We build machining cells and need a large six-axis industrial robot arm to move workpieces and fixtures between machines. It will stand on our existing floor carriage, and we will take about 600 a year.

1. Payload: 360 kg at the tool flange, tool included, anywhere in reach. Its centre of mass may lie 200 mm ahead of the flange and 200 mm off its axis.
2. Reach: at least 2.3 m from the upright turning axis to the wrist centre. Machines stand all round the arm, so there may be no blind sector.
3. Speed: at least 90°/s on every axis and 150°/s on the last.
4. Repeatability: 0.5 mm or better.
5. Mass: no more than 2,000 kg with hand and fittings.
6. Carriage: eight M20 bolts at (±310, ±235) and (±235, ±310) mm from the turning axis.
7. Tool flange: ISO 9409-1-160-11-M10.
8. Our control cabinet stands apart and has six 200 V three-phase servo amplifiers. If power fails, the arm must hold its full load still.
9. A run at full speed into the end of travel may cost a replaceable part, but no main structural part.
10. Supply a first hand for round parts up to 35 kg. Its axis must stand 40° off the flange's axis, to clear our machine doors.
11. Air comes at 6 bar through two 8 mm lines. Loss of air must not drop the part, and locking the air out must leave none stored in the arm.
12. Surroundings: indoors, 5 to 40 °C, with coolant mist and chips.
13. Our customers' fitters must be able to change any motor and renew the grease with the arm on its carriage.
14. The maker casts and machines iron and works sheet metal. It has no gear grinder, and its milling machine has 760 mm of vertical travel.

**Design reasoning**

## What 360 kg asks of six axes

I number the axes J1 (turret) to J6 (flange). The payload weighs 360 × 9.81 = 3,530 N.

The flange lies 270 mm from the wrist centre, so the load's centre can be √(470² + 200²) = 511 mm away from it. That puts 1,800 N m on J4 and J5. J6 sees 3,530 × 0.2 = 710 N m.

For the reach I put the shoulder 370 mm ahead of the turning axis and 950 mm up. The lower arm is 1,050 mm long and the forearm 1,250 mm, set 200 mm above the elbow. With the lower arm 76° forward, the wrist centre stands 2,654 mm out.

At the elbow the payload alone makes 3,530 × 1.78 = 6,300 N m. With forearm and wrist I estimate 8,000 N m.

## Keeping the elbow's drive off the elbow

| Choice | Taken | Alternative | Why it loses |
|---|---|---|---|
| Elbow drive | At the shoulder, through crank and rod | Motor and reducer at the elbow | J2 would carry both moments and 155 kg more at 1.05 m: 8.7 + 8.0 + 1.6 = 18 kN m. That is twice the chosen reducer, or needs a balancer |
| J5 and J6 motors | Behind the elbow, with shafts through the forearm | In the wrist | 29 kg moved 1.5 m forward adds 425 N m to J3, and four cables must cross the roll axis |
| J1 end stop | A stopper that swings aside | A fixed stop | The stop and its dog take up part of the circle, which leaves a blind sector |

With a parallelogram of 430 by 1,050 mm, the crank carries the forearm's moment and J2 carries the forearm's weight as if it hung at the elbow, besides the lower arm's own. Two equal reducers then face each other on the shoulder axis. The linkage adds three pivots, and the angle between arm and crank must stay between 25° and 155°.

## Torque, axis by axis

The motors give 50 N m (J1 to J3) and 12 N m (J4 to J6) at standstill. I allow a fifth for losses.

| Axis | Load, N m | Reducer rating, N m | Motor through gearing, N m |
|---|---|---|---|
| J1 | acceleration only | 4,900 | 50 × 180 × 0.8 = 7,200 |
| J2 | 8,700 (estimate) | 9,000 | 50 × 225 × 0.8 = 9,000 |
| J3 | 8,000 (estimate) | 9,000 | 9,000 |
| J4 | 1,800 | 2,200 | 12 × 209 × 0.8 = 2,000 |
| J5 | 1,800 | 2,200 | 12 × 210 × 0.8 = 2,020 |
| J6 | 710 | 1,225 | 12 × 121.5 × 0.8 = 1,170 |

J2 has little to spare, and on J4 and J5 the tilting head's own weight uses part of the margin. Each motor has a spring-applied brake. At J2 it holds 70 × 225 = 15,750 N m.

The J1 reducer's two angular-contact bearings, 430 mm across, also carry the turret. The payload tips it with 3,530 × 3.17 = 11 kN m, and the moving parts add to that. The supplier must confirm the moment rating.

## The rod's force, and where it goes

At full reach the fold is 155°, so the rod pulls 8,000 / (0.43 × sin 25°) = 44 kN. J3's peak is limited to 17,500 N m, which makes 96 kN. Folding further would raise the force steeply.

The rod is 84 by 44 mm between its eyes. Each rod pin stands out of one lug. At its 58 mm step the peak bends it with 96 kN × 36 mm / 19,200 mm³ = 180 MPa, where 42CrMo4 yields at 650; the notch at the press fit and fatigue are still to be worked out. The elbow and both rod eyes run on preloaded tapered roller bearings, so the linkage has no play.

The rod lies 87 mm to one side of the joint between the hubs, which makes 3.8 kN m at full reach. The turret's cheeks are plates about 40 mm thick and weak across their plane. A crossed roller bearing, 380 mm across, therefore joins the crank's hub to the arm's and takes this moment.

The joined hubs must also fit between the cheeks. The left cheek plate floats in a bore 1 mm wider, is screwed down where the bearing puts it, and is then reamed and dowelled.

## Three shafts through one forearm

The three rear gear pairs share 90 mm centres. They drive a 55 mm tube, a 35 mm tube inside it and a 20 mm shaft in the middle. Over 1.26 m the bare inner shaft would whirl at about (π/2) × 5,170 × 0.005 / 1.26² = 26 Hz, or 1,500 rpm, and at 180°/s on J6 it turns at 2,430. Two needle bearings in the middle tube shorten its free span to 0.96 m, for 2,630 rpm on plain supports. That is close, so shaft and tube must be worked out together. Turning J4 drags the J5 and J6 trains, which the controller must correct.

## Stops that give way

The J1 dog is clamped in a T-slot by six M12 screws. At a friction of 0.1 it holds 2 × 6 × 45 kN × 0.1 × 0.294 m = 16 kN m. I estimate 9.6 kJ in a full-speed run. With the motor's brake on, that slides the dog 9.6 / (16 + 12.6) = 0.34 rad, or 19°. The slot allows 36°.

At the shoulder, lugs meet buffers on screwed-on steel stoppers. The rod's eyes meet buffers on soft steel cups. Stoppers and cups bend or fold, and are replaced. J4 to J6 have no stops and rely on the controller's limits.

## Materials and processes at 600 a year

| Pieces | Material | Process | What it asks of the shape |
|---|---|---|---|
| Base, turret, cheek plates, arm, crank, rod, elbow casing, wrist housings | ductile iron | sand casting, milling | 1.2° draft, 3 mm stock on seats |
| Forearm | aluminium A356 | sand casting round one long core by an aluminium foundry, milling | washers under the screw heads |
| Spur gears | 16MnCr5 | turning, hobbing with 0.15 mm left on each flank, case hardening, grinding by a gear shop | room for hob and grinding wheel beside the teeth |
| Pivot pins, outer two shafts | 42CrMo4 | turning or sawn tube, grinding | ground only where something fits or a seal runs |
| Motor covers | steel DC01, 2 and 3 mm | laser, folding, welding | straight bends |
| Masts, trays, panels | mild steel S235 | laser, some folded | flat blanks |
| Hand's neck | mild steel S235 | sawn tube and cut flanges, welded | flanges faced after welding |

Motors, reducers, mitre gears, bearings, rotary union and gripper are bought.

## Cables, air and hand

The harness rises through an 80 mm liner on the J1 axis. Free lengths of 822 and 860 mm to two masts take up the turret's twist. The hand's conduit hangs in a 1,500 mm loop round the wrist.

Air line 1 feeds regulator, tank and valves. Line 2 only holds a dump valve shut, so venting both lines empties the tank as well.

A neck with two 20° mitres gives the hand its 40°. Three jaws at 2,300 N and a friction of 0.1 hold 690 N, against 343 N for a 35 kg part. Stopping a downward move at 690 / 35 − 9.81 = 9.9 m/s² takes all of that. Springs keep the jaws shut without air, but need 343 / 0.3 = 1,140 N a jaw to hold 35 kg, which isn't shown.

## Assembly and service

1. Set up the base and J1 reducer, then lower the turret and fit the J1 motor.
2. Join crank and arm at the hub bearing, hoist them between the cheeks, and push in the shoulder reducers from outside.
3. Pin the elbow casing and rod.
4. Build forearm and wrist on the bench and mount them as one.
5. Fit the wrist motors, harness, covers and hand.

Every motor comes off along its own axis once its cover is removed; for the lower two at the elbow, the tray behind them must come off too. The arm must be held first, because the brake leaves with the motor, and a forgotten prop would drop it. Warning plates say so: one under each shoulder motor, and one on either side between the wrist motors. With J2 or J3 at zero, a 25 mm pin of 42CrMo4 from the box goes through cheek plate and cheek into the hub. Forearm and payload load J3's pin with 8,000 / 0.225 = 36 kN, which bends it with 36 kN × 18 mm / 1,530 mm³ = 420 MPa, of the 750 at which the steel yields in this size. The prop stays for the wrist, and for an arm that a dead motor or a stuck brake keeps away from zero.

The gearboxes' grease nipples and plugs are reached without dismantling. Each eye of elbow and rod has two plugs, one on either side of its bearings; with only one, the cap would have to come off to let the old grease out. An M10×1 nipple from the box takes the inner plug's place while new grease is pumped in. One that stayed on the rod would strike the turret's rib.

## Check against the brief

| Need | Verdict |
|---|---|
| 360 kg | Not shown: on estimated link masses J2 needs 8,700 of 9,000 N m, and J4 and J5 1,800 of 2,000 before the head's weight. The masses must be worked out, and motor or reducer enlarged if they ask for more; the J1 bearings' moment rating is still to be confirmed |
| Reach, no blind sector | Met: 2,654 mm against 2,300, and 370° against 360° |
| Speed | Unloaded, met: 100°/s at the slowest (J3), J6 180°/s. Lifting 360 kg at full reach at 90°/s takes 8,700 × 1.57 / 0.8 = 17 kW from a 7.5 kW motor, so only briefly: the motor's torque at 3,375 rpm and its heat are to be worked out, then tested |
| Repeatability | To be tested |
| Mass | Met: 1,720 kg of robot and an estimated 85 kg of hand, covers and air equipment make 1,805 of 2,000 kg |
| Carriage, flange, cabinet | Carriage and flange met: eight 24 mm holes at the given places, eleven M10 threads on 160 mm. Cabinet open: the amplifiers must give 45 A each for J2 and J3 (115 A at peak), 31 A for J1 (80 A) and 13 A each for J4 to J6 (30 A) |
| Holding without power | Met: the brakes hold 15,750 N m against 8,700 on J2 and 8,000 on J3, 18 × 209 = 3,760 against 1,800 on J4, much the same on J5, and 18 × 121.5 = 2,190 against 710 on J6 |
| End-of-travel run | Missed on J5, which has no stop before its housing meets the wrist body. J4 and J6 meet nothing solid; J4 would tear the hand's conduit. The J1 dog stays within its slot by calculation; the strength of the J1, shoulder and fold stops is to be tested |
| Hand | 40° met; 35 kg missed: held at rest, but with no reserve for a hard stop; grip on springs alone to be tested |
| Air lock-out | Met by the circuit; blow-down to be tested |
| Mist and chips | Seals and covers fitted; to be tested. For 40 °C, the motors' heat under their covers must be worked out |
| Service on the carriage | Motors met, with the arm pinned or propped; grease met at the gearboxes, and at elbow and rod through two plugs an eye |
| No gear grinder | Weak spot: at 10 to 15 m/s the spur gears' teeth must be ground after hardening, which is outside work for a gear shop, if the buyer agrees |
| Iron foundry | Weak spot: the forearm is cast in aluminium, which the maker must buy in from another foundry; this too is to be asked |
| Milling height | Missed: the turret is 823 mm tall, the forearm 927 mm long and the base 790 mm long, against 760 mm, and all three have faces that are cut with that length upright. They need a taller machine |

## What comes next

The model that follows has none of these changes yet. All three hold up its release, as do the sums still open above.

1. A stronger, heavier gripper with twice the grip that an emergency stop asks for, also on springs alone; that stop has to be worked out.
2. A replaceable buffered stop at each end of J5, which may cost some travel; its place and the energy it takes have to be worked out.
3. Questions to the buyer: may turret, forearm and base be milled elsewhere, may ground gears and the forearm's casting be bought in, and what current do the amplifiers give? Split at its deck, 75 mm up, the turret would still have cheeks 823 − 75 = 748 mm tall, which leaves no room for a tool.

design.py (build123d, millimetres) builds the pieces and their assembly, and ends with product, the parts list, where each made piece names the folder of its shop programs. Its other words: bodies: what moves as one, the first standing still; joins: how the copies of a body hold; joints: a tree, each at 0 in the pose drawn; stops: copies that meet at the end of a range; loops: pins that close a linkage; couples: gears, screws, belts and cables; followers: pushed along until they touch; order: each copy with the way it comes from, and how far; show: about six seconds of the product at work; stands: false if it is held, hung or bolted down; mounted: what a wall, door or bench holds; pushed: stays until it is moved on; yearly: how many are made in a year; spec: the ratings, loads, sizes and flows of such a product; drives: what moves each axis; tools: tool points with their payload; harnesses: wires and cables with their ends, holds and runs, cut to length; tolerances: datums, sizes and fits that matter, by piece. Part 1 of 5:

FILE: design.py
"""Six-axis robot for 360 kg with a parallel-link elbow, motor covers and a three-jaw hand."""

import math
from collections import defaultdict
from dataclasses import dataclass, replace
from functools import cache

from build123d import *


# ---------------------------------------------------------------- axes and pose
SHOULDER_X, SHOULDER_Z = 370, 950
ARM_LENGTH, CRANK_LENGTH = 1050, 430
FORE_RISE, FORE_LENGTH, FLANGE_REACH = 200, 1250, 270
POSE = {"J1": -101, "J2": 65, "J3": 32, "J4": 42, "J5": -90, "J6": -30}
LIMITS = {"J1": (-185, 185), "J2": (-75, 76), "J3": (-90, 134), "J4": (-360, 360), "J5": (-125, 125), "J6": (-360, 360)}
FOLD = (25, 155)  # angle between lower arm and crank

# Turns that point a piece's z down, to the robot's right or left, forward or back.
HERE, DOWN, RIGHT, LEFT, FRONT, BACK = Location(), Rot(180, 0, 0), Rot(90, 0, 0), Rot(-90, 0, 0), Rot(0, 90, 0), Rot(0, -90, 0)

BASE = Rot(Z=-POSE["J1"])
SHOULDER = Pos(SHOULDER_X, 0, SHOULDER_Z)
ARM = SHOULDER * Rot(Y=POSE["J2"])
CRANK = SHOULDER * Rot(Y=POSE["J3"])
ROD = CRANK * Pos(X=-CRANK_LENGTH) * Rot(Y=POSE["J2"] - POSE["J3"])
ELBOW = ARM * Pos(Z=ARM_LENGTH) * Rot(Y=POSE["J3"] - POSE["J2"])
FORE = ELBOW * Pos(Z=FORE_RISE)
WRIST = FORE * Pos(X=FORE_LENGTH) * Rot(X=POSE["J4"])
TILT = WRIST * Rot(Y=POSE["J5"])
TOOL = TILT * Pos(X=FLANGE_REACH) * FRONT * Rot(Z=POSE["J6"])

# ---------------------------------------------------------------- standards
DRAFT, STOCK, LEAD, DRILL_POINT = 1.2, 3, 0.8, 0.3
PRESS, TIGHT, SLIP, RUN = 0.04, 0.02, 0.02, 0.1  # on the diameter: interference of pins and large rings, of dowels and small rings; play of pilots, of what runs
PITCH = {4: 0.7, 5: 0.8, 6: 1, 8: 1.25, 10: 1.5, 12: 1.75, 16: 2, 20: 2.5}
TAP_DRILL = {4: 3.3, 5: 4.2, 6: 5, 8: 6.8, 10: 8.5, 12: 10.2, 16: 14, 20: 17.5}
CLEARANCE = {4: 4.5, 5: 5.5, 6: 6.6, 8: 9, 10: 11, 12: 13.5, 16: 17.5, 20: 22}
COUNTERBORE = {5: 10, 6: 11, 8: 15, 10: 18, 12: 20, 16: 26}
CAP_HEAD = {4: (7, 3), 5: (8.5, 4), 6: (10, 5), 8: (13, 6), 10: (16, 8), 12: (18, 10), 16: (24, 14), 20: (30, 17)}  # ISO 4762: head, key
CORD, GLAND_WIDTH, GLAND_DEPTH = 3, 4, 2.3  # O-rings and their recess round a pilot
KEYS = {20: (6, 6, 3.5), 35: (8, 5, 2.5), 55: (8, 5, 2.5)}  # DIN 6885, a low key on the two thin tubes: width, height, depth in the shaft
MOTOR_KEYS = {24: (8, 7, 4), 35: (10, 8, 5)}  # DIN 6885-1
KEY_LENGTH, KEY_ROOM = 20, 0.3
BEARINGS = {"6004": (20, 42, 12), "6007": (35, 62, 14), "6011": (55, 90, 18), "6011 C4": (55, 90, 18), "6201": (12, 32, 10), "6824": (120, 150, 16),
            "32010": (50, 80, 20), "32014": (70, 110, 25)}


# ---------------------------------------------------------------- outlines and bodies
def ring(count, circle, start=0, on=HERE):
    """Places spread evenly on a pitch circle."""
    return around([start + 360 * k / count for k in range(count)], circle, on)


def around(angles, circle, on=HERE):
    return [on * Rot(Z=a) * Pos(X=circle / 2) for a in angles]


def grid(xs, ys, on=HERE):
    return [on * Pos(x, y) for x in xs for y in ys]


def corners(u0, u1, v0, v1, r):
    """The four corner circles of a rounded rectangle."""
    return [(u0 + r, v0 + r, r), (u1 - r, v0 + r, r), (u1 - r, v1 - r, r), (u0 + r, v1 - r, r)]


def belt(circles, level=0, axis="Z", inset=0):
    """The outline that wraps counter-clockwise round circles (u, v, r); a negative r is a hollow."""
    def point(circle, angle):
        u, v = circle[0] + (circle[2] - inset) * math.cos(angle), circle[1] + (circle[2] - inset) * math.sin(angle)
        return {"X": (level, u, v), "Y": (u, level, v), "Z": (u, v, level)}[axis]

    if len(circles) == 1:
        u, v, r = circles[0]
        return Wire.make_circle(r - inset, Plane(point((u, v, inset), 0), z_dir=[float(axis == a) for a in "XYZ"]))
    pairs = list(zip(circles, circles[1:] + circles[:1]))
    normals = [math.atan2(b[1] - a[1], b[0] - a[0]) - math.acos((a[2] - b[2]) / math.dist(a[:2], b[:2])) for a, b in pairs]
    edges = []
    for k, (a, b) in enumerate(pairs):
        start, end = normals[k - 1], normals[k]
        sweep = (end - start) % math.tau if a[2] > 0 else -((start - end) % math.tau)
        edges += [Edge.make_three_point_arc(point(a, start), point(a, start + sweep / 2), point(a, end)), Edge.make_line(point(a, end), point(b, end))]
    return Wire(edges)


def pad(circles, low, high, parting=None, edge=(0, 0), axis="Y", grow=0):
    """A body of that outline between two levels, drafted away from the parting, its two rims rounded by edge."""
    low, high = sorted((low, high))
    if parting is None:
        body = Solid.extrude(Face(belt(circles, low, axis, -grow)), [(high - low) * (axis == a) for a in "XYZ"])
    else:
        widest = min(max(parting, low), high)
        body = Solid.make_loft([belt(circles, h, axis, abs(h - widest) * math.tan(math.radians(DRAFT)) - grow) for h in sorted({low, widest, high})], True)
    for end, radius in zip((0, -1), edge):
        if radius:
            body = body.fillet(radius, body.faces().sort_by(getattr(Axis, axis))[end].edges())
    return body


def rod(d, low, high, on=HERE):
    return Solid.make_cylinder(d / 2, high - low).moved(on * Pos(Z=low))


def spun(points, on=HERE):
    """A body of revolution from (r, z) points; a third number rounds that corner."""
    section = Face(Wire.make_polygon([(p[0], 0, p[1]) for p in points]))
    for r, z, radius in (p for p in points if len(p) == 3):
        section = section.fillet_2d(radius, [section.vertices().sort_by_distance((r, 0, z))[0]])
    return Solid.revolve(section, 360, Axis.Z).moved(on)


def stepped(start, *steps, bore=False, edge=0.5):
    """The (r, z) line of a shaft or bore from z = start through steps (diameter, end), its outer corners chamfered."""
    into, line = (edge if bore else -edge), []
    for k, (d, end) in enumerate(steps):
        proud = [not 0 <= n < len(steps) or (steps[n][0] - d) * into > 0 for n in (k - 1, k + 1)]
        line += [(d / 2 + into, start), (d / 2, start + edge)] if edge and proud[0] else [(d / 2, start)]
        line += [(d / 2, end - edge), (d / 2 + into, end)] if edge and proud[1] else [(d / 2, end)]
        start = end
    return line


def half_section(outside, inside=None):
    """The face that a turned piece is revolved from."""
    inside = inside or [(0, outside[0][1])]
    crown = [] if inside[-1][0] else [(0, outside[-1][1])]
    return Face(Wire.make_polygon([(r, 0, z) for r, z in outside + crown + inside[::-1]]))


def eased(rows, count):
    """Rows at even steps of their first number, on curves that pass through the given ones without overshoot."""
    rates = [[(v - u) / (b[0] - a[0]) for u, v in zip(a, b)] for a, b in zip(rows, rows[1:])]
    slopes = [rates[0], *([2 * p * q / (p + q) if p * q > 0 else 0 for p, q in zip(a, b)] for a, b in zip(rates, rates[1:])), rates[-1]]
    for i in range(count):
        s = rows[0][0] + (rows[-1][0] - rows[0][0]) * i / (count - 1)
        k = max(n for n in range(len(rates)) if rows[n][0] <= s)
        h = rows[k + 1][0] - rows[k][0]
        t = (s - rows[k][0]) / h
        yield [(1 - t) ** 2 * ((1 + 2 * t) * a + t * h * p) + t * t * ((3 - 2 * t) * b + (t - 1) * h * q) for a, b, p, q in zip(rows[k], rows[k + 1], slopes[k], slopes[k + 1])]


def polygon(points, z=0):
    return Face(Wire.make_polygon([(x, y, z) for x, y in points]))


def mirrored(points):
    """A half outline completed about x = 0."""
    return points + [(-x, y) for x, y in points[::-1]]


# ---------------------------------------------------------------- machined features
@dataclass(frozen=True)
class Cut:
    """A machined feature at places whose z points out of the metal; over is the stock above that place.

    Round: face, bore, fit (a fitted bore), seat (the same with a lead-in) and spigot; inner is the diameter that is open already, or that the spigot keeps.
    From the side: groove (in a bore) and undercut (the back of a flange). Long: flat (a faced rectangle), slot, and tee (a T-slot along length degrees of a circle).
    Holes: drill, sink, tap, ream, port (for a screw plug)."""
    name: str
    kind: str
    at: list
    d: float
    depth: float = 0
    inner: float = 0
    length: float = 0
    over: float = 0

    def tool(self):
        r, top, floor = self.d / 2, self.over, -self.depth
        if self.kind == "flat":
            return pad(corners(-self.length / 2, self.length / 2, -r, r, FACE_MILL / 2), floor, top, axis="Z")
        if self.kind == "slot":
            return pad([(r - self.length / 2, 0, r), (self.length / 2 - r, 0, r)], floor, top, axis="Z")
        if self.kind == "tee":
            section = mirrored([(T_SLOT_WIDTH / 2, floor), (T_SLOT_WIDTH / 2, -T_SLOT_LIP), (T_SLOT_THROAT / 2, -T_SLOT_LIP), (T_SLOT_THROAT / 2, 0)])
            return Solid.revolve(Face(Wire.make_polygon([(r + u, 0, z) for u, z in section])), self.length, Axis.Z).moved(Rot(Z=-self.length / 2))
        if self.kind in ("groove", "undercut"):
            return spun([(self.inner / 2, 0), (r, 0), (r, floor), (self.inner / 2, floor)])
        if self.kind == "spigot":
            kept = self.inner / 2
            return spun([(kept - LEAD, 0), (r, 0), (r, floor), (kept, floor), (kept, -LEAD)])
        wall = [(r + LEAD, 0), (r, -LEAD)] if self.kind == "seat" else [(r, top)]
        if self.kind == "tap":
            core, end = TAP_DRILL[self.d], floor - 2 * PITCH[self.d]
            bottom = [(core / 2, floor), (core / 2, end), (0, end - DRILL_POINT * core)]
        elif self.kind == "port":
            core, end, floor = self.d - PLUG_PITCH, floor, -PLUG_THREAD
            bottom = [(core / 2, floor), (core / 2, end), (0, end - DRILL_POINT * core)]
        else:
            bottom = [(0, floor - DRILL_POINT * self.d * (self.kind in ("drill", "ream")))]
        return spun([(0, top), *wall, (r, floor), *bottom])


FACE_MILL = 50
T_SLOT_THROAT, T_SLOT_WIDTH, T_SLOT_LIP, T_SLOT_DEPTH = 14, 25, 16, 27  # DIN 650, size 14
PLUG_D, PLUG_PITCH, PLUG_LENGTH, PLUG_THREAD, PLUG_SUNK = 10, 1, 8, 14, 2  # DIN 906 M10x1


def faced(name, at, d, inner=0, over=STOCK + 2):
    return Cut(name, "face", at, d, inner=inner, over=over)


def flat(name, at, length, width, over=STOCK + 2):
    return Cut(name, "flat", at, width, length=length, over=over)


def plugged(at, wall):
    """Ports by which old grease leaves while new is pumped in; their places lie just off the skin."""
    return [Cut("grease ports", "port", at, PLUG_D, wall)]


def zero_marks(*at):
    """With an axis at zero its two marks are parallel and take the two pins of the mastering gauge."""
    return Cut("zero marks", "drill", list(at), 6, 8, over=1)


def sealed_seat(name, at, d, depth, inner=None):
    """A pilot bore with the recess for its O-ring. Bolted faces without one, such as the reducers' outputs, get liquid sealant."""
    inner = d - 2 * STOCK if inner is None else inner
    return [Cut(f"{name} O-ring recess", "bore", at, d + 2 * GLAND_WIDTH, GLAND_DEPTH, inner),
            Cut(name, "seat", [p * Pos(Z=-GLAND_DEPTH) for p in at], d, depth - GLAND_DEPTH, inner)]


def machine(cuts):
    """Takes the features out of the part that is being built."""
    for cut in cuts:
        tool = cut.tool()
        add([tool.moved(place) for place in cut.at], mode=Mode.SUBTRACT, clean=False)


@dataclass(frozen=True)
class Screws:
    """ISO 4762 screws, set with thread lock, at places on the joint face, z toward their heads; grip is what they clamp, sink the counterbore over it."""
    name: str
    d: int
    length: int
    grip: float
    at: list
    sink: float = 0

    def on(self, *frames):
        return replace(self, at=[frame * place for frame in frames for place in self.at])

    def seen_from(self, frame):
        return self.on(frame.inverse())

    def heads(self):
        return [place * Pos(Z=self.grip) for place in self.at]

    def clear(self):
        sunk = [Cut(f"{self.name} counterbores", "sink", self.heads(), COUNTERBORE[self.d], over=self.sink)] if self.sink else []
        return [*sunk, Cut(f"{self.name} holes", "drill", self.heads(), CLEARANCE[self.d], self.grip + 1)]

    def tapped(self, through=0):
        return Cut(f"{self.name} threads", "tap", self.at, self.d, (through or self.length - self.grip) + 2 * PITCH[self.d] + 0.5)


@dataclass(frozen=True)
class Dowel:
    """An ISO 2338 pin that clocks a joint: half of it is pressed in under its place on the joint face, half slips into the piece above."""
    d: int
    length: int
    at: Location

    @property
    def name(self):
        return f"Dowel {self.d}x{self.length}"

    def tight(self, frame=HERE):
        return Cut("dowel seat", "ream", [frame * self.at], self.d - TIGHT, self.length / 2 + 3)

    def loose(self, frame=HERE):
        return Cut("dowel hole", "ream", [frame * self.at * DOWN], self.d + 2 * RUN, self.length / 2 + 3)

    def slotted(self, frame=HERE):
        """Beside a close pilot the hole is drawn out along the radius, so that the pin only clocks."""
        hole = self.loose(frame)
        return [replace(hole, kind="drill", d=self.d - 1), replace(hole, name="dowel slot", kind="slot", length=self.d + 2)]


def keyway(d, at):
    width, _, depth = KEYS[d]
    return Cut("keyway", "slot", [place * Pos(X=d / 2) * FRONT for place in at], width, depth, length=KEY_LENGTH)


def key_top(d, keys=KEYS):
    return d / 2 + keys[d][1] - keys[d][2]


def key_groove(d, low, high, keys=KEYS):
    """The groove of a hub on a keyed shaft."""
    return Solid.make_box(key_top(d, keys) + KEY_ROOM, keys[d][0], high - low).moved(Pos(0, -keys[d][0] / 2, low))


# ---------------------------------------------------------------- folded sheet
@dataclass(frozen=True)
class Folded:
    """Sheet whose mid-plane follows path in x and y, from z = 0 to width. holes: (point, diameter); bend: the inner radius, in thicknesses."""
    thickness: float
    width: float
    path: list
    holes: tuple = ()
    bend: float = 1

    def legs(self):
        """Each flat leg's start and end, and the angle of the bend after it."""
        points = [Vector(*p) for p in self.path]
        ways = [(b - a).normalized() for a, b in zip(points, points[1:])]
        turns = [0, *(math.atan2(a.cross(b).Z, a.dot(b)) for a, b in zip(ways, ways[1:])), 0]
        back = [(self.bend + 0.5) * self.thickness * math.tan(abs(t) / 2) for t in turns]
        return [(points[k] + way * back[k], points[k + 1] - way * back[k + 1], turns[k + 1]) for k, way in enumerate(ways)]

    def leg_at(self, point):
        spot = Vector(point[0], point[1])
        return min(range(len(self.path) - 1), key=lambda k: Edge.make_line(*self.legs()[k][:2]).distance_to(spot))

    def section(self):
        edges, ends = [], []
        for side in (self.thickness / 2, -self.thickness / 2):
            lines = [[p + Vector(0, 0, side).cross((b - a).normalized()) for p in (a, b)] for a, b, _ in self.legs()]
            edges += [Edge.make_line(*line) for line in lines]
            edges += [Edge.make_tangent_arc(b, b - a, c) for (a, b), (c, _) in zip(lines, lines[1:])]
            ends.append((lines[0][0], lines[-1][1]))
        return Face(Wire(edges + [Edge.make_line(p, q) for p, q in zip(*ends)]))

    def punches(self):
        for point, d in self.holes:
            a, b, _ = self.legs()[self.leg_at(point)]
            yield rod(d, -self.thickness, self.thickness, Plane(point, z_dir=(b - a).cross(Vector(0, 0, 1))).location)


def folded(sheet, cuts=()):
    with BuildPart() as piece:
        extrude(sheet.section(), sheet.width, dir=(0, 0, 1))
        if sheet.holes:
            add(list(sheet.punches()), mode=Mode.SUBTRACT)
        machine(cuts)
    return piece.part


def turned(profile, cuts=()):
    with BuildPart() as piece:
        revolve(half_section(*profile))
        machine(cuts)
    return piece.part


def plate(outline, thickness, cuts=()):
    with BuildPart() as piece:
        extrude(outline, thickness, dir=(0, 0, 1))
        machine(cuts)
    return piece.part


def casting(skin, rooms, cuts):
    with BuildPart() as piece:
        add(skin)
        for room in rooms:
            add(room, mode=Mode.SUBTRACT, clean=False)
        machine(cuts)
    return piece.part


# ---------------------------------------------------------------- servo motors (bought)
@dataclass(frozen=True)
class Motor:
    """Flange face at z = 0, shaft toward -z, sockets on the +x side."""
    name: str
    sold_as: str
    square: float
    pilot: float
    circle: float
    screw: int
    flange: float
    shaft: int
    shaft_length: float
    body: float
    rotor: float
    socket: int
    draw_bolt: int
    grams: dict

    def screws(self, angles):
        return Screws(f"{self.name} screw", self.screw, 5 * round((self.flange + 1.5 * self.screw) / 5), self.flange, around(angles, self.circle))

    def octagon(self, z):
        half, side = self.square / 2, round(self.square / 5)
        return polygon(mirrored([(side, -half), (half, -side), (half, side), (side, half)]), z)

    @property
    def end_screw(self):
        """It draws a pinion against the shaft's collar, by the DIN 332 thread in the shaft's end."""
        return Screws(f"{self.name} draw bolt", self.draw_bolt, round(2.5 * self.draw_bolt), DRAW_GAP + DRAW_WASHER, [Pos(Z=-self.shaft_length) * DOWN])

    @property
    def journal(self):
        return self.shaft + 6

    @property
    def bearing_starts(self):
        return 4, self.body - BRAKE_LENGTH - MOTOR_BEARING - 6


MOTOR_PILOT, MOTOR_COLLAR, MOTOR_BEARING, BRAKE_LENGTH, ENCODER_FOOT, ENCODER_HEIGHT, ENCODER_D = 6, 8, 18, 40, 16, 45, 92
SIGNAL_REACH, DRAW_GAP, DRAW_WASHER = 56, 1, 6
CODE_DISC_D, CODE_DISC_Z, BOARD_D, BOARD_Z, BOARD = 56, 19, 80, 26, 1.6  # inside the encoder
MAIN_MOTOR = Motor("Main motor", "AC servo motor 7.5 kW, 50 N m, 4000 rpm, 200 V, with 70 N m brake and absolute encoder", 174, 114.3, 200, 12, 17, 35, 79, 250, 122, 40, 12,
                   {"stator": 21500, "rotor": 13000, "bearing": 400, "brake": 3800, "encoder": 880, "board": 20, "socket": 330})
WRIST_MOTOR = Motor("Wrist motor", "AC servo motor 2.7 kW, 12 N m, 4000 rpm, 200 V, with 18 N m brake and absolute encoder", 130, 110, 145, 8, 13, 24, 58, 215, 76, 23, 8,
                    {"stator": 8000, "rotor": 3600, "bearing": 200, "brake": 1700, "encoder": 580, "board": 20, "socket": 120})


def make_stator(m):
    front, rear = m.bearing_starts
    with BuildPart() as stator:
        with BuildSketch():
            RectangleRounded(m.square, m.square, round(m.square / 8))
        extrude(amount=m.flange)
        extrude(m.octagon(0), m.body, dir=(0, 0, 1))
        revolve(half_section(stepped(-MOTOR_PILOT, (m.pilot - SLIP, 1))))
        room = stepped(-MOTOR_PILOT, (m.journal + RUN, front), (2 * m.journal, front + MOTOR_BEARING), (m.rotor + 2, rear),
                       (2 * m.journal, rear + MOTOR_BEARING), (m.journal + 4, m.body - BRAKE_LENGTH), (m.square - 30, m.body), edge=0)
        revolve(half_section(room), mode=Mode.SUBTRACT)
        machine(m.screws((45, 135, 225, 315)).clear())
    return stator.part


def make_rotor(m):
    front, rear = m.bearing_starts
    with BuildPart() as rotor:
        revolve(half_section(stepped(-m.shaft_length, (m.shaft - SLIP, -MOTOR_COLLAR), (m.journal - SLIP, front + MOTOR_BEARING + RUN), (m.journal + 8, front + 36),
                                     (m.rotor, rear - 16), (m.journal + 8, rear - RUN), (m.journal - SLIP, m.body - 2),
                                     (12, m.body + CODE_DISC_Z), (CODE_DISC_D, m.body + CODE_DISC_Z + 2))))
        with Locations((key_top(m.shaft, MOTOR_KEYS), 0, 3 - m.shaft_length)):
            Box(MOTOR_KEYS[m.shaft][1], MOTOR_KEYS[m.shaft][0], m.shaft_length - MOTOR_COLLAR - 5, align=(Align.MAX, Align.CENTER, Align.MIN))
        machine([m.end_screw.tapped()])
    return rotor.part


def make_motor_bearing(m):
    return turned((stepped(0, (2 * m.journal, MOTOR_BEARING)), stepped(0, (m.journal + SLIP, MOTOR_BEARING), bore=True)))


def make_brake(m):
    return turned((stepped(m.body - BRAKE_LENGTH, (m.square - 30, m.body)), stepped(m.body - BRAKE_LENGTH, (m.journal + RUN, m.body), bore=True)))


def make_encoder(m):
    with BuildPart() as encoder:
        extrude(m.octagon(m.body), ENCODER_FOOT, dir=(0, 0, 1))
        add(pad([(0, 0, ENCODER_D / 2)], m.body + 1, m.body + ENCODER_HEIGHT, edge=(0, 8), axis="Z"))
        add(rod(16, -20, 0, signal_mouth(m)))
        room = stepped(0, (12 + RUN, ENCODER_FOOT), (BOARD_D - 6, BOARD_Z), (BOARD_D, BOARD_Z + BOARD), (BOARD_D - 6, ENCODER_HEIGHT - 4), edge=0)
        revolve(half_section(room).moved(Pos(Z=m.body)), mode=Mode.SUBTRACT)
    return encoder.part


def make_board(m):
    """The encoder's board: read head below; counter, line driver, back-up capacitor and header above."""
    level = m.body + BOARD_Z
    with BuildPart() as board:
        add(rod(BOARD_D - RUN, level, level + BOARD))
        for x, y, length, width, height in ((-22, 0, 10, 12, -4), (-4, 4, 14, 14, 3), (10, -20, 5, 6, 3), (26, 0, 6, 20, 8)):
            add(pad(corners(x - length / 2, x + length / 2, y - width / 2, y + width / 2, 0.5), level + BOARD / 2, level + height, axis="Z"))
        add(rod(11, level, level + 8, Pos(-12, -22)))
    return board.part


def signal_mouth(m):
    return Pos(SIGNAL_REACH, 0, m.body + ENCODER_FOOT + 11) * FRONT


def power_socket(m):
    """The angled M23 or M40 socket on the motor's side points to the shaft end."""
    return Pos(m.square / 2, 0, m.body - 25) * FRONT


def power_mouth(m):
    return Pos(m.socket / 2 + 14.5, 0, m.socket / 2 + 8.5) * FRONT


def make_power_socket(m):
    half, (reach, _, rise) = m.socket / 2 + 2.5, power_mouth(m).position
    with BuildPart() as socket:
        add(pad(corners(-half, half, -half, half, 4), 0, rise + half, edge=(0, 3), axis="Z"))
        add(rod(m.socket, -reach, 0, power_mouth(m)))
    return socket.part


# ---------------------------------------------------------------- cycloidal reducers (bought)
@dataclass(frozen=True)
class Reducer:
    """z = 0 is the seat of the case's flange. case, carrier, hollow and shaft: start, then (diameter, end) steps. race: bore, outside, width, starts.

    planets, where the first stage lies open: their count, the input gear's diameter, the gears' two faces, the crankshafts' diameter and far end."""
    name: str
    sold_as: str
    ratio: int
    case: tuple
    bore: float
    carrier: tuple
    hollow: tuple
    shaft: tuple
    race: tuple
    grams: dict
    planets: tuple = ()

    @property
    def pilot(self):
        return self.case[1][0]

    @property
    def planet_d(self):
        return (self.bore - self.planets[1]) / 2 - 1

    @property
    def crankshafts(self):
        return ring(self.planets[0], self.planets[1] + self.planet_d + 2 * RUN) if self.planets else []


TURN_REDUCER = Reducer("J1 reducer", "hollow cycloidal reducer, size 500C, 45:1, 4900 N m", 45, (-85, (460, 0), (570, 58)), 400, (-85, (398, 62), (490 - SLIP, 85)),
                       (-85, (142, 30), (172, 54), (142, 85)), (-80, (142 - RUN, 30 + RUN), (170, 54 - RUN), (142 - RUN, 87), (200, 97)), (376, 430, 28, (-78, 8)),
                       {"case": 58000, "carrier": 78000, "input": 8000, "bearing": 5000})
# The shoulder reducer's input gear is located by a bearing of its own; it slides on the motor's shaft and ends 2 short of the collar.
SHOULDER_INPUT_END = 98
SHOULDER_REDUCER = Reducer("Shoulder reducer", "cycloidal reducer, size 900, 225:1, 9000 N m", 225, (-92, (355, 0), (405, 30), (355, 48)), 310, (-85, (308, 50), (315 - SLIP, 62)),
                           (-85, (40, 18), (66, 30), (57, 62)), (-100, (32, -85), (40 - RUN, 18 + RUN), (64, 30 - RUN), (56, SHOULDER_INPUT_END)), (298, 336, 25, (-80, 0)),
                           {"case": 34000, "carrier": 66000, "input": 2100, "bearing": 2600, "crankshaft": 2600}, (3, 32, -100, -86, 40, 30))
ROLL_REDUCER = Reducer("J4 reducer", "hollow cycloidal reducer, size 200, 76:1, 2200 N m", 76, (-40, (210, 0), (270, 52)), 180, (-42, (178, 54), (205, 60), (100 - SLIP, 65)),
                       (-42, (70, 0), (84, 16), (70, 65)), (-60, (70 - RUN, RUN), (82, 16 - RUN), (70 - RUN, 50)), (168, 196, 16, (-34, 30)),
                       {"case": 11500, "carrier": 13000, "input": 1700, "bearing": 700})
BEND_REDUCER = Reducer("J5 reducer", "cycloidal reducer, size 200, 105:1, 2200 N m", 105, (-43, (200, 0), (270, 20), (200 - SLIP, 36)), 170, (-54, (96 - SLIP, -50), (156, -44), (168, 30)),
                       (-54, (60, -17), (44, 30)), (-70, (35 + SLIP, -19), (44 - RUN, 30), (22, 41)), (160, 186, 15, (-38, 12)),
                       {"case": 8500, "carrier": 10000, "input": 1100, "bearing": 600, "crankshaft": 600}, (2, 22, 31, 41, 24, -36))
FLANGE_REDUCER = Reducer("J6 reducer", "cycloidal reducer, size 125N, 81:1, 1225 N m", 81, (-8, (160, 0), (200, 66)), 140, (-6, (138, 68), (155, 75), (60 - SLIP, 80)),
                         (-6, (44, -2), (28, 40), (38, 54), (28, 62)), (-32, (20 - SLIP, -5), (28 - RUN, 40 + RUN), (36, 54 - RUN), (28 - RUN, 60)), (134, 156, 13, (2, 36)),
                         {"case": 6000, "carrier": 6700, "input": 400, "bearing": 400})

J1_SEAT, HUB_SEAT, J4_SEAT, J5_SEAT, J6_SEAT = 300, 210, 965, 105, 170
J1_UNIT = Pos(Z=J1_SEAT)
J2_UNIT, J3_UNIT = RIGHT * Pos(Z=HUB_SEAT), Rot(Z=180) * RIGHT * Pos(Z=HUB_SEAT)
J4_UNIT, J5_UNIT, J6_UNIT = Pos(X=J4_SEAT) * FRONT, RIGHT * Pos(Z=J5_SEAT), Pos(X=J6_SEAT) * FRONT
TURRET_SEAT, GEAR_SEAT, PLATE_SEAT, WRIST_SEAT, HEAD_SEAT, FLANGE_SEAT = 85, 97, 62, 60, -50, 75  # the output faces along each unit, and the input's face for the J1 centre gear
J1_AZIMUTH = 222  # where the J1 motor stands on the turret

BASE_SCREWS = Screws("J1 case screw", 12, 80, 58, ring(24, 535, 7.5))
TURRET_SCREWS = Screws("Turret screw", 16, 80, 55, around([J1_AZIMUTH + q + 14 * (k - 2.5) for q in (60, 180, 300) for k in range(6)], 380, Pos(Z=TURRET_SEAT)), 118)
TURRET_DOWEL = Dowel(16, 40, *around([J1_AZIMUTH + 120], 380, Pos(Z=TURRET_SEAT)))
CENTRE_GEAR_SCREWS = Screws("Centre gear screw", 8, 25, 16, ring(6, 178, on=Pos(Z=GEAR_SEAT)), 12)
HUB_SCREWS = Screws("Hub screw", 12, 50, 30, ring(24, 384, 7.5))
CARRIER_SCREWS = Screws("Carrier screw", 16, 50, 28, around([90 * q + 16 * k for q in range(4) for k in range(-2, 3)], 268, Pos(Z=PLATE_SEAT)), 18)
J4_CASE_SCREWS = Screws("J4 case screw", 10, 60, 40, ring(12, 245, 15), 12)
J4_CARRIER_SCREWS = Screws("J4 carrier screw", 12, 120, 102, ring(12, 140, 15, Pos(Z=WRIST_SEAT) * DOWN))
J5_CASE_SCREWS = Screws("J5 case screw", 10, 25, 9, around([45 * q + k for q in range(8) for k in (14, 31)], 240), 11)
J5_CARRIER_SCREWS = Screws("J5 carrier screw", 12, 100, 80, around([q + 17 * (k - 2.5) for q in (90, 270) for k in range(6)], 130, Pos(Z=HEAD_SEAT)))
BEND_COVER_SCREWS = Screws("Bend cover screw", 6, 20, 10, ring(8, 240, on=Pos(Z=BEND_REDUCER.case[2][1])), 12)
J6_CASE_SCREWS = Screws("J6 case screw", 8, 70, 57, ring(12, 181, 15), 9)
FLANGE_SCREWS = Screws("Flange screw", 10, 30, 14, ring(12, 122, 15, Pos(Z=FLANGE_SEAT)), 11)

CASE_CUTS = {"J1 reducer": BASE_SCREWS.clear(), "Shoulder reducer": HUB_SCREWS.clear(), "J4 reducer": J4_CASE_SCREWS.clear(),
             "J5 reducer": [*J5_CASE_SCREWS.clear(), BEND_COVER_SCREWS.tapped()], "J6 reducer": J6_CASE_SCREWS.clear()}
CARRIER_CUTS = {"J1 reducer": [TURRET_SCREWS.tapped(), TURRET_DOWEL.tight()], "Shoulder reducer": [CARRIER_SCREWS.tapped()], "J4 reducer": J4_CARRIER_SCREWS.clear(),
                "J5 reducer": J5_CARRIER_SCREWS.clear(), "J6 reducer": [FLANGE_SCREWS.tapped()]}


def race(unit, start, play=0):
    bore, outside, width, _ = unit.race
    return stepped(start - play, (outside + 2 * play, start + width + play), edge=0), stepped(start - play, (bore - 2 * play, start + width + play), edge=0)


def make_case(unit):
    start, (pilot, seat), *rest = unit.case
    with BuildPart() as case:
        revolve(half_section(stepped(start, (pilot - SLIP, seat), *rest, edge=1), stepped(start, (unit.bore, rest[-1][1]), edge=0)))
        for z in unit.race[3]:
            revolve(half_section(*race(unit, z)), mode=Mode.SUBTRACT)
        machine(CASE_CUTS[unit.name])
    return case.part


def make_carrier(unit):
    with BuildPart() as carrier:  # with its two cycloid discs
        revolve(half_section(stepped(*unit.carrier)))
        revolve(half_section(stepped(*unit.hollow, edge=0)), mode=Mode.SUBTRACT)
        for z in unit.race[3]:
            revolve(half_section(*race(unit, z, SLIP)), mode=Mode.SUBTRACT)
        for place in unit.crankshafts:
            add(rod(unit.planets[4] + RUN, *sorted((unit.planets[2], unit.planets[5])), place), mode=Mode.SUBTRACT)
        machine(CARRIER_CUTS[unit.name])
    return carrier.part


def make_crankshaft(unit):
    _, _, low, high, d, end = unit.planets
    with BuildPart() as crankshaft:
        revolve(half_section(stepped(low, (unit.planet_d, high))))
        add(rod(d, min(low, end) + RUN, max(high, end) - RUN))
    return crankshaft.part


def make_main_bearing(unit):
    return turned(race(unit, 0))


def make_input(unit, bore=None, key_at=None, cuts=(), keys=KEYS):
    """A reducer's input gear: hollow, with a keyed bore, or with a keyed stub."""
    with BuildPart() as shaft:
        revolve(half_section(stepped(*unit.shaft)))
        if bore:
            revolve(half_section(stepped(*bore, edge=0)), mode=Mode.SUBTRACT)
            if bore[1][0] in keys:
                add(key_groove(bore[1][0], bore[0], bore[1][1], keys), mode=Mode.SUBTRACT)
        if key_at:
            d = round(unit.shaft[1][0])
            with Locations((key_top(d), 0, key_at)):
                Box(KEYS[d][1], KEYS[d][0], KEY_LENGTH, align=(Align.MAX, Align.CENTER, Align.CENTER))
        machine(cuts)
    return shaft.part


J1_INPUT_BORE, SHOULDER_INPUT_BORE, J4_INPUT_BORE = (-80, (108, 91), (130, 97)), (26, (35, SHOULDER_INPUT_END)), (-60, (55, -15), (42, 50))


# ---------------------------------------------------------------- standard parts
def make_screw(screws):
    d, (head, key) = screws.d, CAP_HEAD[screws.d]
    with BuildPart() as screw:
        Cylinder(d / 2, screws.length, align=(Align.CENTER, Align.CENTER, Align.MAX))
        Cylinder(head / 2, d, align=(Align.CENTER, Align.CENTER, Align.MIN))
        with BuildSketch(Plane.XY.offset(d)):
            RegularPolygon(key / 2, 6, major_radius=False)
        extrude(amount=-0.55 * d, mode=Mode.SUBTRACT)
    return screw.part


SET_SCREW, SET_SCREW_LENGTH = 5, 5


def make_set_screw(d, length):
    with BuildPart() as screw:
        Cylinder(d / 2, length, align=(Align.CENTER, Align.CENTER, Align.MAX))
        with BuildSketch():
            RegularPolygon(d / 4, 6, major_radius=False)
        extrude(amount=-d / 2, mode=Mode.SUBTRACT)
    return screw.part


T_NUT_SQUARE, T_NUT_NECK, T_NUT_HEAD = 22, 13.4, 8  # DIN 508 M12x14; the neck is as high as the head
T_NUT_THREAD = Cut("thread", "tap", [Pos(Z=T_NUT_HEAD)], 12, 2 * T_NUT_HEAD)


def make_t_nut():
    with BuildPart() as nut:
        Box(T_NUT_SQUARE, T_NUT_SQUARE, T_NUT_HEAD, align=(Align.CENTER, Align.CENTER, Align.MAX))
        Box(T_NUT_NECK, T_NUT_SQUARE, T_NUT_HEAD, align=(Align.CENTER, Align.CENTER, Align.MIN))
        Hole(T_NUT_THREAD.d / 2)
    return nut.part


def make_key(d):
    width, height, depth = KEYS[d]
    with BuildPart() as key:
        with BuildSketch(Plane.XY.offset(-depth)):
            SlotOverall(KEY_LENGTH, width)
        extrude(amount=height)
    return key.part


def make_ring(number, outer):
    bore, outside, width = BEARINGS[number]
    split, lean = bore / 2 + 0.16 * (outside - bore), 4 * number.startswith("3")
    balls = lambda r: [] if lean else [(r, 0.25 * width), (r + width / 8, 0.4 * width), (r + width / 8, 0.6 * width), (r, 0.75 * width)]
    if outer:
        gap, rim = split + SLIP, outside / 2 - 0.11 * (outside - bore)
        return turned((stepped(0, (outside, width)), [(rim, 0), (rim, 0.3), (gap, 0.3), *balls(gap), (gap + lean, width - 0.3), (rim, width - 0.3), (rim, width)]))
    return turned(([(split, 0), (split, 0.3), *balls(split), (split + lean, width - 0.3), (split + lean, width)], stepped(0, (bore, width), bore=True)))


NEEDLE_BEARING = (20, 26, 16)  # HK 2016
# Crossed roller bearing RU 297: bore, outside and width; the rollers' circle; the shoulders for its inner and outer ring.
# Its inner ring is tapped and seats on z = 0; its outer ring is counterbored and seats on the far face.
HUB_BEARING, HUB_RACEWAY, HUB_SHOULDERS, HUB_ROLLER = (210, 380, 40), 297.3, (272, 320), 18
HUB_INNER_SCREWS = Screws("Inner ring screw", 12, 80, 51, ring(16, 240, on=DOWN), 13)
HUB_OUTER_SCREWS = Screws("Outer ring screw", 12, 45, 27, ring(16, 350, 11.25, Pos(Z=HUB_BEARING[2]) * DOWN), 13)
HUB_RING_THREADS = replace(HUB_INNER_SCREWS.tapped(), depth=HUB_BEARING[2])


def hub_raceway(play):
    r, width, half = (HUB_RACEWAY + play) / 2, HUB_BEARING[2], HUB_ROLLER / 2
    return [(r, 0), (r, width / 2 - half), (r - half, width / 2), (r, width / 2 + half), (r, width)]


def make_inner_ring():
    bore, _, width = HUB_BEARING
    return turned((hub_raceway(0), stepped(0, (bore, width), bore=True, edge=1)), [HUB_RING_THREADS])


def make_roller_ring():
    _, outside, width = HUB_BEARING
    with BuildPart() as outer:
        revolve(half_section(stepped(0, (outside - SLIP, width), edge=1), hub_raceway(2 * SLIP)))
        add(make_nipple().moved(Pos(outside / 2 - 1, 0, width / 2) * FRONT))
        machine(HUB_OUTER_SCREWS.clear())
    return outer.part


CIRCLIP, TUBE_CIRCLIP, CIRCLIP_PLAY = (83.5, 72, 2.5), (92, 85.2, 2.5), 0.15  # DIN 472 80x2.5, and the plain snap ring SB 90


def make_circlip(outside, bore, thickness, eyes=True):
    with BuildPart() as circlip:
        with BuildSketch():
            Circle(outside / 2)
            Circle(bore / 2, mode=Mode.SUBTRACT)
            Rectangle(outside, 24, align=(Align.MIN, Align.CENTER), mode=Mode.SUBTRACT)
            if eyes:
                with Locations(*around((-24, 24), bore + 4.5)):
                    Circle(1.25, mode=Mode.SUBTRACT)
        extrude(amount=thickness)
    return circlip.part


SEALS = {"Tube seal": (100, 120, 12), "Elbow seal": (80, 100, 10), "Rod seal": (58, 80, 8), "Wrist seal": (55, 90, 8)}  # DIN 3760
O_RINGS = {"J1 O-ring": 460, "Hub O-ring": 355, "Main motor O-ring": 114.3, "Wrist motor O-ring": 110, "Forearm O-ring": 150,
           "J4 O-ring": 210, "J5 O-ring": 200, "J6 O-ring": 160}


def make_seal(name):
    shaft, seat, width = (SEALS[name][0] / 2, SEALS[name][1] / 2, SEALS[name][2])
    with BuildPart() as seal:
        add(spun([(shaft + 1, 0), (seat, 0), (seat, width), (seat - 2, width), (seat - 2, 2), (shaft + 3, 2), (shaft + 3, width - 1), (shaft, width - 1), (shaft, width - 3)]))
    return seal.part


def make_o_ring(name):
    with BuildPart() as o_ring:
        Torus((O_RINGS[name] + CORD) / 2, CORD / 2)
    return o_ring.part


NIPPLE_THREAD, NIPPLE_SHANK = 10, 7


def make_nipple():
    with BuildPart() as nipple:
        with BuildSketch():
            RegularPolygon(7, 6, major_radius=False)
        extrude(amount=5)
        revolve(half_section(stepped(-NIPPLE_SHANK, (NIPPLE_THREAD, 1), (5, 9), (6.5, 13))))
    return nipple.part


def make_screw_plug():
    with BuildPart() as plug:
        Cylinder(PLUG_D / 2, PLUG_LENGTH, align=(Align.CENTER, Align.CENTER, Align.MAX))
        with BuildSketch():
            RegularPolygon(2.5, 6, major_radius=False)
        extrude(amount=-PLUG_LENGTH / 2, mode=Mode.SUBTRACT)
    return plug.part


def grease_port(at, wall, spot=4):
    return [Cut("grease port spot face", "sink", [at], 20, over=spot), Cut("grease port", "tap", [at], NIPPLE_THREAD, NIPPLE_SHANK + 3),
            Cut("grease way", "drill", [at], TAP_DRILL[NIPPLE_THREAD], wall)]


CLIP_WALL, CLIP_TAB, CLIP_WIDTH = 3, 2, 16
CLIP_SCREW = Screws("Clip screw", 6, 10, CLIP_TAB, [HERE])
CLIPS = {"Small cable clip": 17, "Hose clip": 16, "Large cable clip": 24, "Left trunk clip": 22, "Right trunk clip": 29}  # DIN 3016, cushioned


def clip_eye(name):
    """From a clip's screw to the middle of its loop, z along the cable."""
    return Pos(CLIPS[name] / 2 + 11, 0, CLIPS[name] / 2 + CLIP_WALL) * LEFT


def clip_seats(places, spot=70):
    return [Cut("clip seats", "bore", [place * Pos(X=spot / 2 - 18) for place in places], spot, over=7), CLIP_SCREW.on(*places).tapped()]


def make_clip(name):
    eye = clip_eye(name)
    with BuildPart() as clip:
        add([pad(corners(-8, eye.position.X + 2, -7, 7, 2), 0, CLIP_TAB, axis="Z"), rod(CLIPS[name] + 2 * CLIP_WALL - RUN, -CLIP_WIDTH / 2, CLIP_WIDTH / 2, eye)])
        add(rod(CLIPS[name], -CLIP_WIDTH, CLIP_WIDTH, eye), mode=Mode.SUBTRACT)
        machine(CLIP_SCREW.clear())
    return clip.part


# ---------------------------------------------------------------- gears
@dataclass(frozen=True)
class Gear:
    """A spur gear with a tooth and its key on +x. outside, inside: steps from z = 0, a diameter of 0 standing for the teeth."""
    module: float
    teeth: int
    outside: tuple
    inside: tuple
    lock: float = 0  # where its set screw stands; a motor's pinion has a draw bolt instead

    @property
    def profile(self):
        return stepped(0, *((d or self.module * (self.teeth + 2), z) for d, z in self.outside)), stepped(0, *self.inside, bore=True)

    @property
    def face(self):
        ends = [0, *(z for _, z in self.outside)]
        k = [d for d, _ in self.outside].index(0)
        return ends[k], ends[k + 1]

    @property
    def bore(self):
        return min(d for d, _ in self.inside)

    @property
    def keys(self):
        return KEYS if self.lock else MOTOR_KEYS

    @property
    def thinning(self):
        return BACKLASH * self.module / 2

    @property
    def length(self):
        return self.outside[-1][1]

    @property
    def lock_cuts(self):
        return [lock_thread(next(d for d, z in self.outside if z > self.lock), self.bore, self.lock)] if self.lock else []


# At 10 to 15 m/s the flanks must be ground to ISO 1328 grade 6 after hardening. The hob leaves 0.15 on each for a gear shop; they are drawn as ground
BACKLASH, PRESSURE_ANGLE = 0.08, math.radians(20)  # a pair's backlash, in modules
GEARS = {"Centre gear": Gear(3, 96, ((130 - SLIP, 5), (0, 33), (128, 44), (120 + TIGHT, 60)), ((108, 60),)),
         "J1 pinion": Gear(3, 24, ((0, 32), (62, 43), (55 + TIGHT, 61), (52, 152)), ((44, 80), (35, 152))),
         "J4 pinion": Gear(2, 24, ((0, 22), (42, 111)), ((32 - TIGHT, 10), (29.5, 60), (24, 111))),
         "J5 pinion": Gear(2, 30, ((0, 22), (42, 75)), ((32, 24), (24, 75))),
         "J6 pinion": Gear(2, 36, ((42, 12), (0, 34), (42, 51)), ((24, 51),)),
         "J4 gear": Gear(2, 66, ((0, 20), (75, 66), (64, 79)), ((62 - TIGHT, 14), (55, 79)), 42),
         "J5 gear": Gear(2, 60, ((0, 20), (54, 33), (40, 35)), ((42 - TIGHT, 12), (35, 35)), 27),  # 1 short of its bearing, for the forearm to grow when warm
         "J6 gear": Gear(2, 54, ((0, 20), (38, 34), (25, 36)), ((20, 36),), 27),
         "Side gear": Gear(2, 60, ((25, 8), (0, 22), (38, 34)), ((20, 34),), 28)}
CENTRE_GEAR_CUTS = CENTRE_GEAR_SCREWS.seen_from(Pos(Z=GEAR_SEAT - GEARS["Centre gear"].face[0])).clear()


def lock_thread(hub, bore, z):
    return Cut("set screw thread", "tap", [Pos(hub / 2, 0, z) * FRONT], SET_SCREW, hub / 2 - key_top(bore) + 2)


def tooth_flank(module, teeth, backlash):
    """(radius, half angle) along an involute flank, from the root to the tip."""
    pitch = module * teeth / 2
    base, root, tip = pitch * math.cos(PRESSURE_ANGLE), pitch - 1.25 * module, pitch + module
    involute = lambda a: math.tan(a) - a
    half = lambda r: (math.pi * module / 2 - backlash) / (2 * pitch) + involute(PRESSURE_ANGLE) - involute(math.acos(min(base / r, 1)))
    low = max(base, root)
    return [(r, half(r)) for r in (root, low, low + 0.4 * (tip - low), tip)]


def tooth_gaps(gear):
    """The faces that hob and grinding wheel take out of the blank."""
    root, low, middle, tip = tooth_flank(gear.module, gear.teeth, gear.thinning)
    step, z = math.pi / gear.teeth, gear.face[0]
    point = lambda r, a, side: Vector(r * math.cos(step - a), side * r * math.sin(step - a), z)
    beyond = (tip[0] + 1, tip[1])
    edges = [Edge.make_line(point(*p, 1), point(*p, -1)) for p in (root, beyond)]
    for side in (1, -1):
        edges += [Edge.make_three_point_arc(*(point(*p, side) for p in (low, middle, tip))), Edge.make_line(point(*tip, side), point(*beyond, side))]
        if low[0] > root[0]:
            edges.append(Edge.make_line(point(*root, side), point(*low, side)))
    gap = Face(Wire(edges))
    return [gap.moved(Rot(Z=360 * (k + 0.5) / gear.teeth)) for k in range(gear.teeth)]


def make_gear(name, cuts=()):
    gear = GEARS[name]
    with BuildPart() as wheel:
        revolve(half_section(*gear.profile))
        extrude(Sketch(tooth_gaps(gear)), gear.face[1] - gear.face[0], dir=(0, 0, 1), mode=Mode.SUBTRACT)
        if gear.bore in gear.keys:
            add(key_groove(gear.bore, 0, gear.length, gear.keys), mode=Mode.SUBTRACT)
        machine([*gear.lock_cuts, *cuts])
    return wheel.part


def centres(a, b):
    return GEARS[a].module * (GEARS[a].teeth + GEARS[b].teeth) / 2


def meshed(wheel, wheel_teeth, place, teeth):
    """place, turned about its z until its teeth fall between those of the spur or mitre wheel that stands at wheel."""
    bearing = lambda a, b: math.degrees(math.atan2((p := (a.inverse() * b * Pos(Z=1)).position).Y, p.X))
    alike = 1 if Plane(wheel).z_dir.dot(Plane(place).z_dir) > -0.5 else -1
    return place * Rot(Z=bearing(place, wheel) + (alike * bearing(wheel, place) * wheel_teeth + 180) / teeth)


@dataclass(frozen=True)
class Mitre:
    """A bought, finish-bored mitre gear, its cone's apex at the origin. hub, inside: steps that end at its back."""
    module: float
    teeth: int
    face: float
    hub: tuple
    inside: tuple
    lock: float = 0

    @property
    def bore(self):
        return self.inside[-1][0]

    @property
    def lock_cuts(self):
        return [lock_thread(self.hub[0][0], self.bore, self.lock)] if self.lock else []


MITRES = {"Small mitre gear": Mitre(2.5, 20, 10, ((37, 44), (26.8, 45)), ((20, 45),), 36),
          "Bend mitre pinion": Mitre(3, 28, 15, ((54, 84), (42, 86)), ((42 - TIGHT, 58), (35, 86)), 72),
          "Bend mitre wheel": Mitre(3, 28, 15, ((54, 84), (42, 86)), ((35, 86),))}


def make_mitre(name):
    gear, slant = MITRES[name], math.sqrt(0.5)
    cone = gear.module * gear.teeth * slant
    toe = 1 - gear.face / cone
    flank = [(cone - 1.5 * gear.module, tooth_flank(gear.module, gear.teeth / slant, 0.1 * gear.module)[0][1]), *tooth_flank(gear.module, gear.teeth / slant, 0.1 * gear.module)[1:]]
    on_back_cone = lambda r, a: Vector(r * slant * math.cos(a / slant), r * slant * math.sin(a / slant), (2 * cone - r) * slant)
    heel = [Vector(r * slant, side * r * a, (2 * cone - r) * slant) for side, way in ((1, 1), (-1, -1)) for r, a in flank[::way]]
    root = on_back_cone(cone - 1.25 * gear.module, 0)
    front, back = root * (toe - 0.01), root * 1.01
    with BuildPart() as wheel:
        revolve(half_section([(front.X, front.Z), (back.X, back.Z), (back.X - 2, back.Z + 2), *stepped(back.Z + 2, *gear.hub, edge=0)]))
        tooth = Solid.make_loft([Wire.make_polygon([p * f for p in heel]) for f in (toe, 1)], True)
        add([tooth.moved(Rot(Z=360 * k / gear.teeth)) for k in range(gear.teeth)])
        revolve(half_section(stepped(0, *gear.inside, edge=0)), mode=Mode.SUBTRACT)
        add(key_groove(gear.bore, 0, gear.hub[-1][1]), mode=Mode.SUBTRACT)
        machine(gear.lock_cuts)
    return wheel.part


# ---------------------------------------------------------------- base (its connector box points to -x)
FOOT, FOOT_HEIGHT, FLOOR_HOLE = 350, 32, 24
FLOOR_HOLES = [Rot(Z=90 * q) * Pos(x, y, FOOT_HEIGHT - 2) for q in range(4) for x, y in ((310, 235), (235, 310))]  # eight M20
BASE_WALL = [(0, 20), (322, 20), (322, FOOT_HEIGHT - 2), (304, 50, 25), (295, J1_SEAT + STOCK), (0, J1_SEAT + STOCK)]
GREASE_ROOM = [(0, 208), (68, 208), (76, 200), (282, 200, 12), (280, 260, 12), (227, 266), (227, 310), (0, 310)]
CABLE_ROOM = [(0, -10), (288, -10), (283, 186, 14), (70, 186), (62, 180), (0, 180)]
BOX_END, BOX_HALF, BOX_TOP, BOX_WALL = -440, 160, 255, 14
TUBE_D, TUBE_BORE, TUBE_FOOT, TUBE_TOP = 100, 90, 188, 478
LINER_BORE, LINER_SEAT, LINER_FOOT, LINER_STEP, LINER_TOP = 80, 92, 172, 446, 484  # plastic with flared mouths, for the harness to turn in
# The J1 stopper swings aside for the dog, so that the turret makes more than a full turn, and lies against a pin one degree past each limit.
# Its greased steel finger is pushed back over centre at 34 degrees or more off the pivot, so that it can't lock under a friction of 0.6.
STOPPER_X, STOPPER_HEEL, STOPPER_TIP, STOPPER_NECK, STOPPER_HEIGHT, STOPPER_ARM, STOPPER_SWING, STOPPER_POSE = -395, 43, 17, 20, 50, 90, 41.5, 36
STOPPER_STEP, STOPPER_ROOM = 86, 4  # its nose passes over a recess in the base's wall
PIVOT_D, PIVOT_SHANK, PIVOT_DEPTH = 50, 48, 55
STOP_PIN_D, STOP_PIN_LENGTH, STOP_PIN_REACH = 25, 70, 65  # hardened dowels, and how far along the stopper's flank they stand
STOP_FINGER_D, STOP_FINGER_HEIGHT = 30, 30
PIVOT_TOP, PIVOT_WASHER = STOPPER_HEIGHT + 0.5, (56, 17.5, 5)  # ISO 7094
PIVOT_SCREW = Screws("Pivot screw", 16, 30, PIVOT_WASHER[2], [Pos(Z=PIVOT_TOP)])
STOPPER_FLANK = STOPPER_SWING + math.degrees(math.acos((STOPPER_HEEL - STOPPER_TIP) / STOPPER_ARM))
SWING_PINS = [Rot(Z=side * STOPPER_FLANK) * Pos(STOPPER_HEEL + STOP_PIN_D / 2, -side * STOP_PIN_REACH) for side in (-1, 1)]
BRIDGE_X, BRIDGE_HALF, BRIDGE_FOOT, BRIDGE_HEIGHT, BRIDGE_WIDTH, BRIDGE_SHEET = -376, 108, 44, 123, 52, 6
BRIDGE_ON_LID = Pos(X=-BRIDGE_WIDTH / 2) * Plane.YZ.location
BOX_FACE = Pos(BOX_END, 0, 135) * Rot(Z=-90) * RIGHT  # x to the viewer's right, y up
BOX_LID, STOPPER = Pos(BRIDGE_X, 0, BOX_TOP), Pos(STOPPER_X, 0, BOX_TOP)
BASE_PORTS = plugged([Pos(0, 299, 215) * LEFT], 22)
BASE_TIE = Pos(-225, 38, 176) * DOWN * Rot(Z=-90)
# The earth bar is screwed to two bare bosses of the base. It has a way for each wire, and its screws face the window
EARTH_BAR, EARTH_WAYS, EARTH_PITCH, EARTH_SQUARE, EARTH_WASHER = Pos(-360, -48, 62) * BACK, 8, 10, 12, 0.7

EARTH_SCREW = Screws("Earth screw", 6, 25, EARTH_SQUARE + EARTH_WASHER, grid((0,), (-50, 50), EARTH_BAR))
PANEL = 5
PANEL_SCREWS = Screws("Panel screw", 6, 16, PANEL, [*grid((-136, 136), (-80, 0, 80)), *grid((-64, 64), (104,))])
BRIDGE_SCREWS = Screws("Bridge screw", 12, 25, BRIDGE_SHEET, grid((0,), (-136, 136)))
MAST_SCREWS = Screws("Mast screw", 6, 14, 6, grid((0,), (-10, 10)))
J1_MARK, J1_MARK_D = Pos(-305, -29), 8  # with J1 at zero a gauge pin drops through the turret into the base
BASE_CUTS = [
    *(flat(f"sole, {name} diagonal", [Pos(-45 + 195 * side, 170 * side * way) * DOWN for side in (-1, 1)], FOOT + 90, FOOT + 40) for name, way in (("first", 1), ("second", -1))),
    flat("inner pad", [BASE_TIE], 70, 70), MAST_SCREWS.on(BASE_TIE).tapped(),
    faced("reducer seat", [J1_UNIT], 604, 450), *sealed_seat("reducer pilot", [J1_UNIT], TURN_REDUCER.pilot, 37),
    faced("tube boss", [Pos(Z=205)], 160, 84), Cut("cable way", "bore", [Pos(Z=205)], TUBE_BORE, 27, 84), Cut("tube seat", "seat", [Pos(Z=205)], TUBE_D, 205 - TUBE_FOOT, TUBE_BORE),
    BASE_SCREWS.on(J1_UNIT).tapped(),
    Cut("floor bolt spot faces", "sink", FLOOR_HOLES, 44, over=4), Cut("floor bolt holes", "drill", [hole * Pos(Z=2 - FOOT_HEIGHT) * DOWN for hole in FLOOR_HOLES], FLOOR_HOLE, FOOT_HEIGHT + 1, over=STOCK),
    flat("stopper pad", [STOPPER * Pos(X=10)], 136, 370), Cut("stopper recess", "bore", [STOPPER * Pos(Z=STOPPER_NECK - STOPPER_ROOM)], 2 * (STOPPER_ARM + STOPPER_TIP + STOPPER_ROOM), 0, 180, over=34),
    BRIDGE_SCREWS.on(BOX_LID).tapped(), Cut("zero hole", "ream", [J1_MARK * Pos(Z=BOX_TOP - 6)], J1_MARK_D, 12, over=1),
    Cut("pivot seat", "seat", [STOPPER], PIVOT_SHANK, PIVOT_DEPTH + 2), Cut("swing pin holes", "ream", [STOPPER * pin for pin in SWING_PINS], STOP_PIN_D - TIGHT, PIVOT_DEPTH + 2),
    flat("panel face", [BOX_FACE], 360, 310), PANEL_SCREWS.on(BOX_FACE).tapped(), Cut("earth spot face", "sink", EARTH_SCREW.at, 24, over=STOCK + 1), EARTH_SCREW.tapped()]


@cache
def base_skin():
    with BuildPart() as skin:
        add(pad(corners(-FOOT, FOOT, -FOOT, FOOT, 70), -STOCK, FOOT_HEIGHT, -STOCK, (0, 6), "Z"))
        add(spun(BASE_WALL))
        add(pad(corners(BOX_END - 30, -200, -BOX_HALF - 5, BOX_HALF + 5, 16), -STOCK, BOX_TOP - 6, -STOCK, (0, 8), "Z"))
        add(pad(corners(STOPPER_X - 70, STOPPER_X + 68, -BOX_HALF + 4, BOX_HALF - 4, 10), BOX_TOP - 20, BOX_TOP + STOCK, 0, axis="Z"))
        split(bisect_by=Plane.YZ.offset(BOX_END - STOCK))
    return skin.part
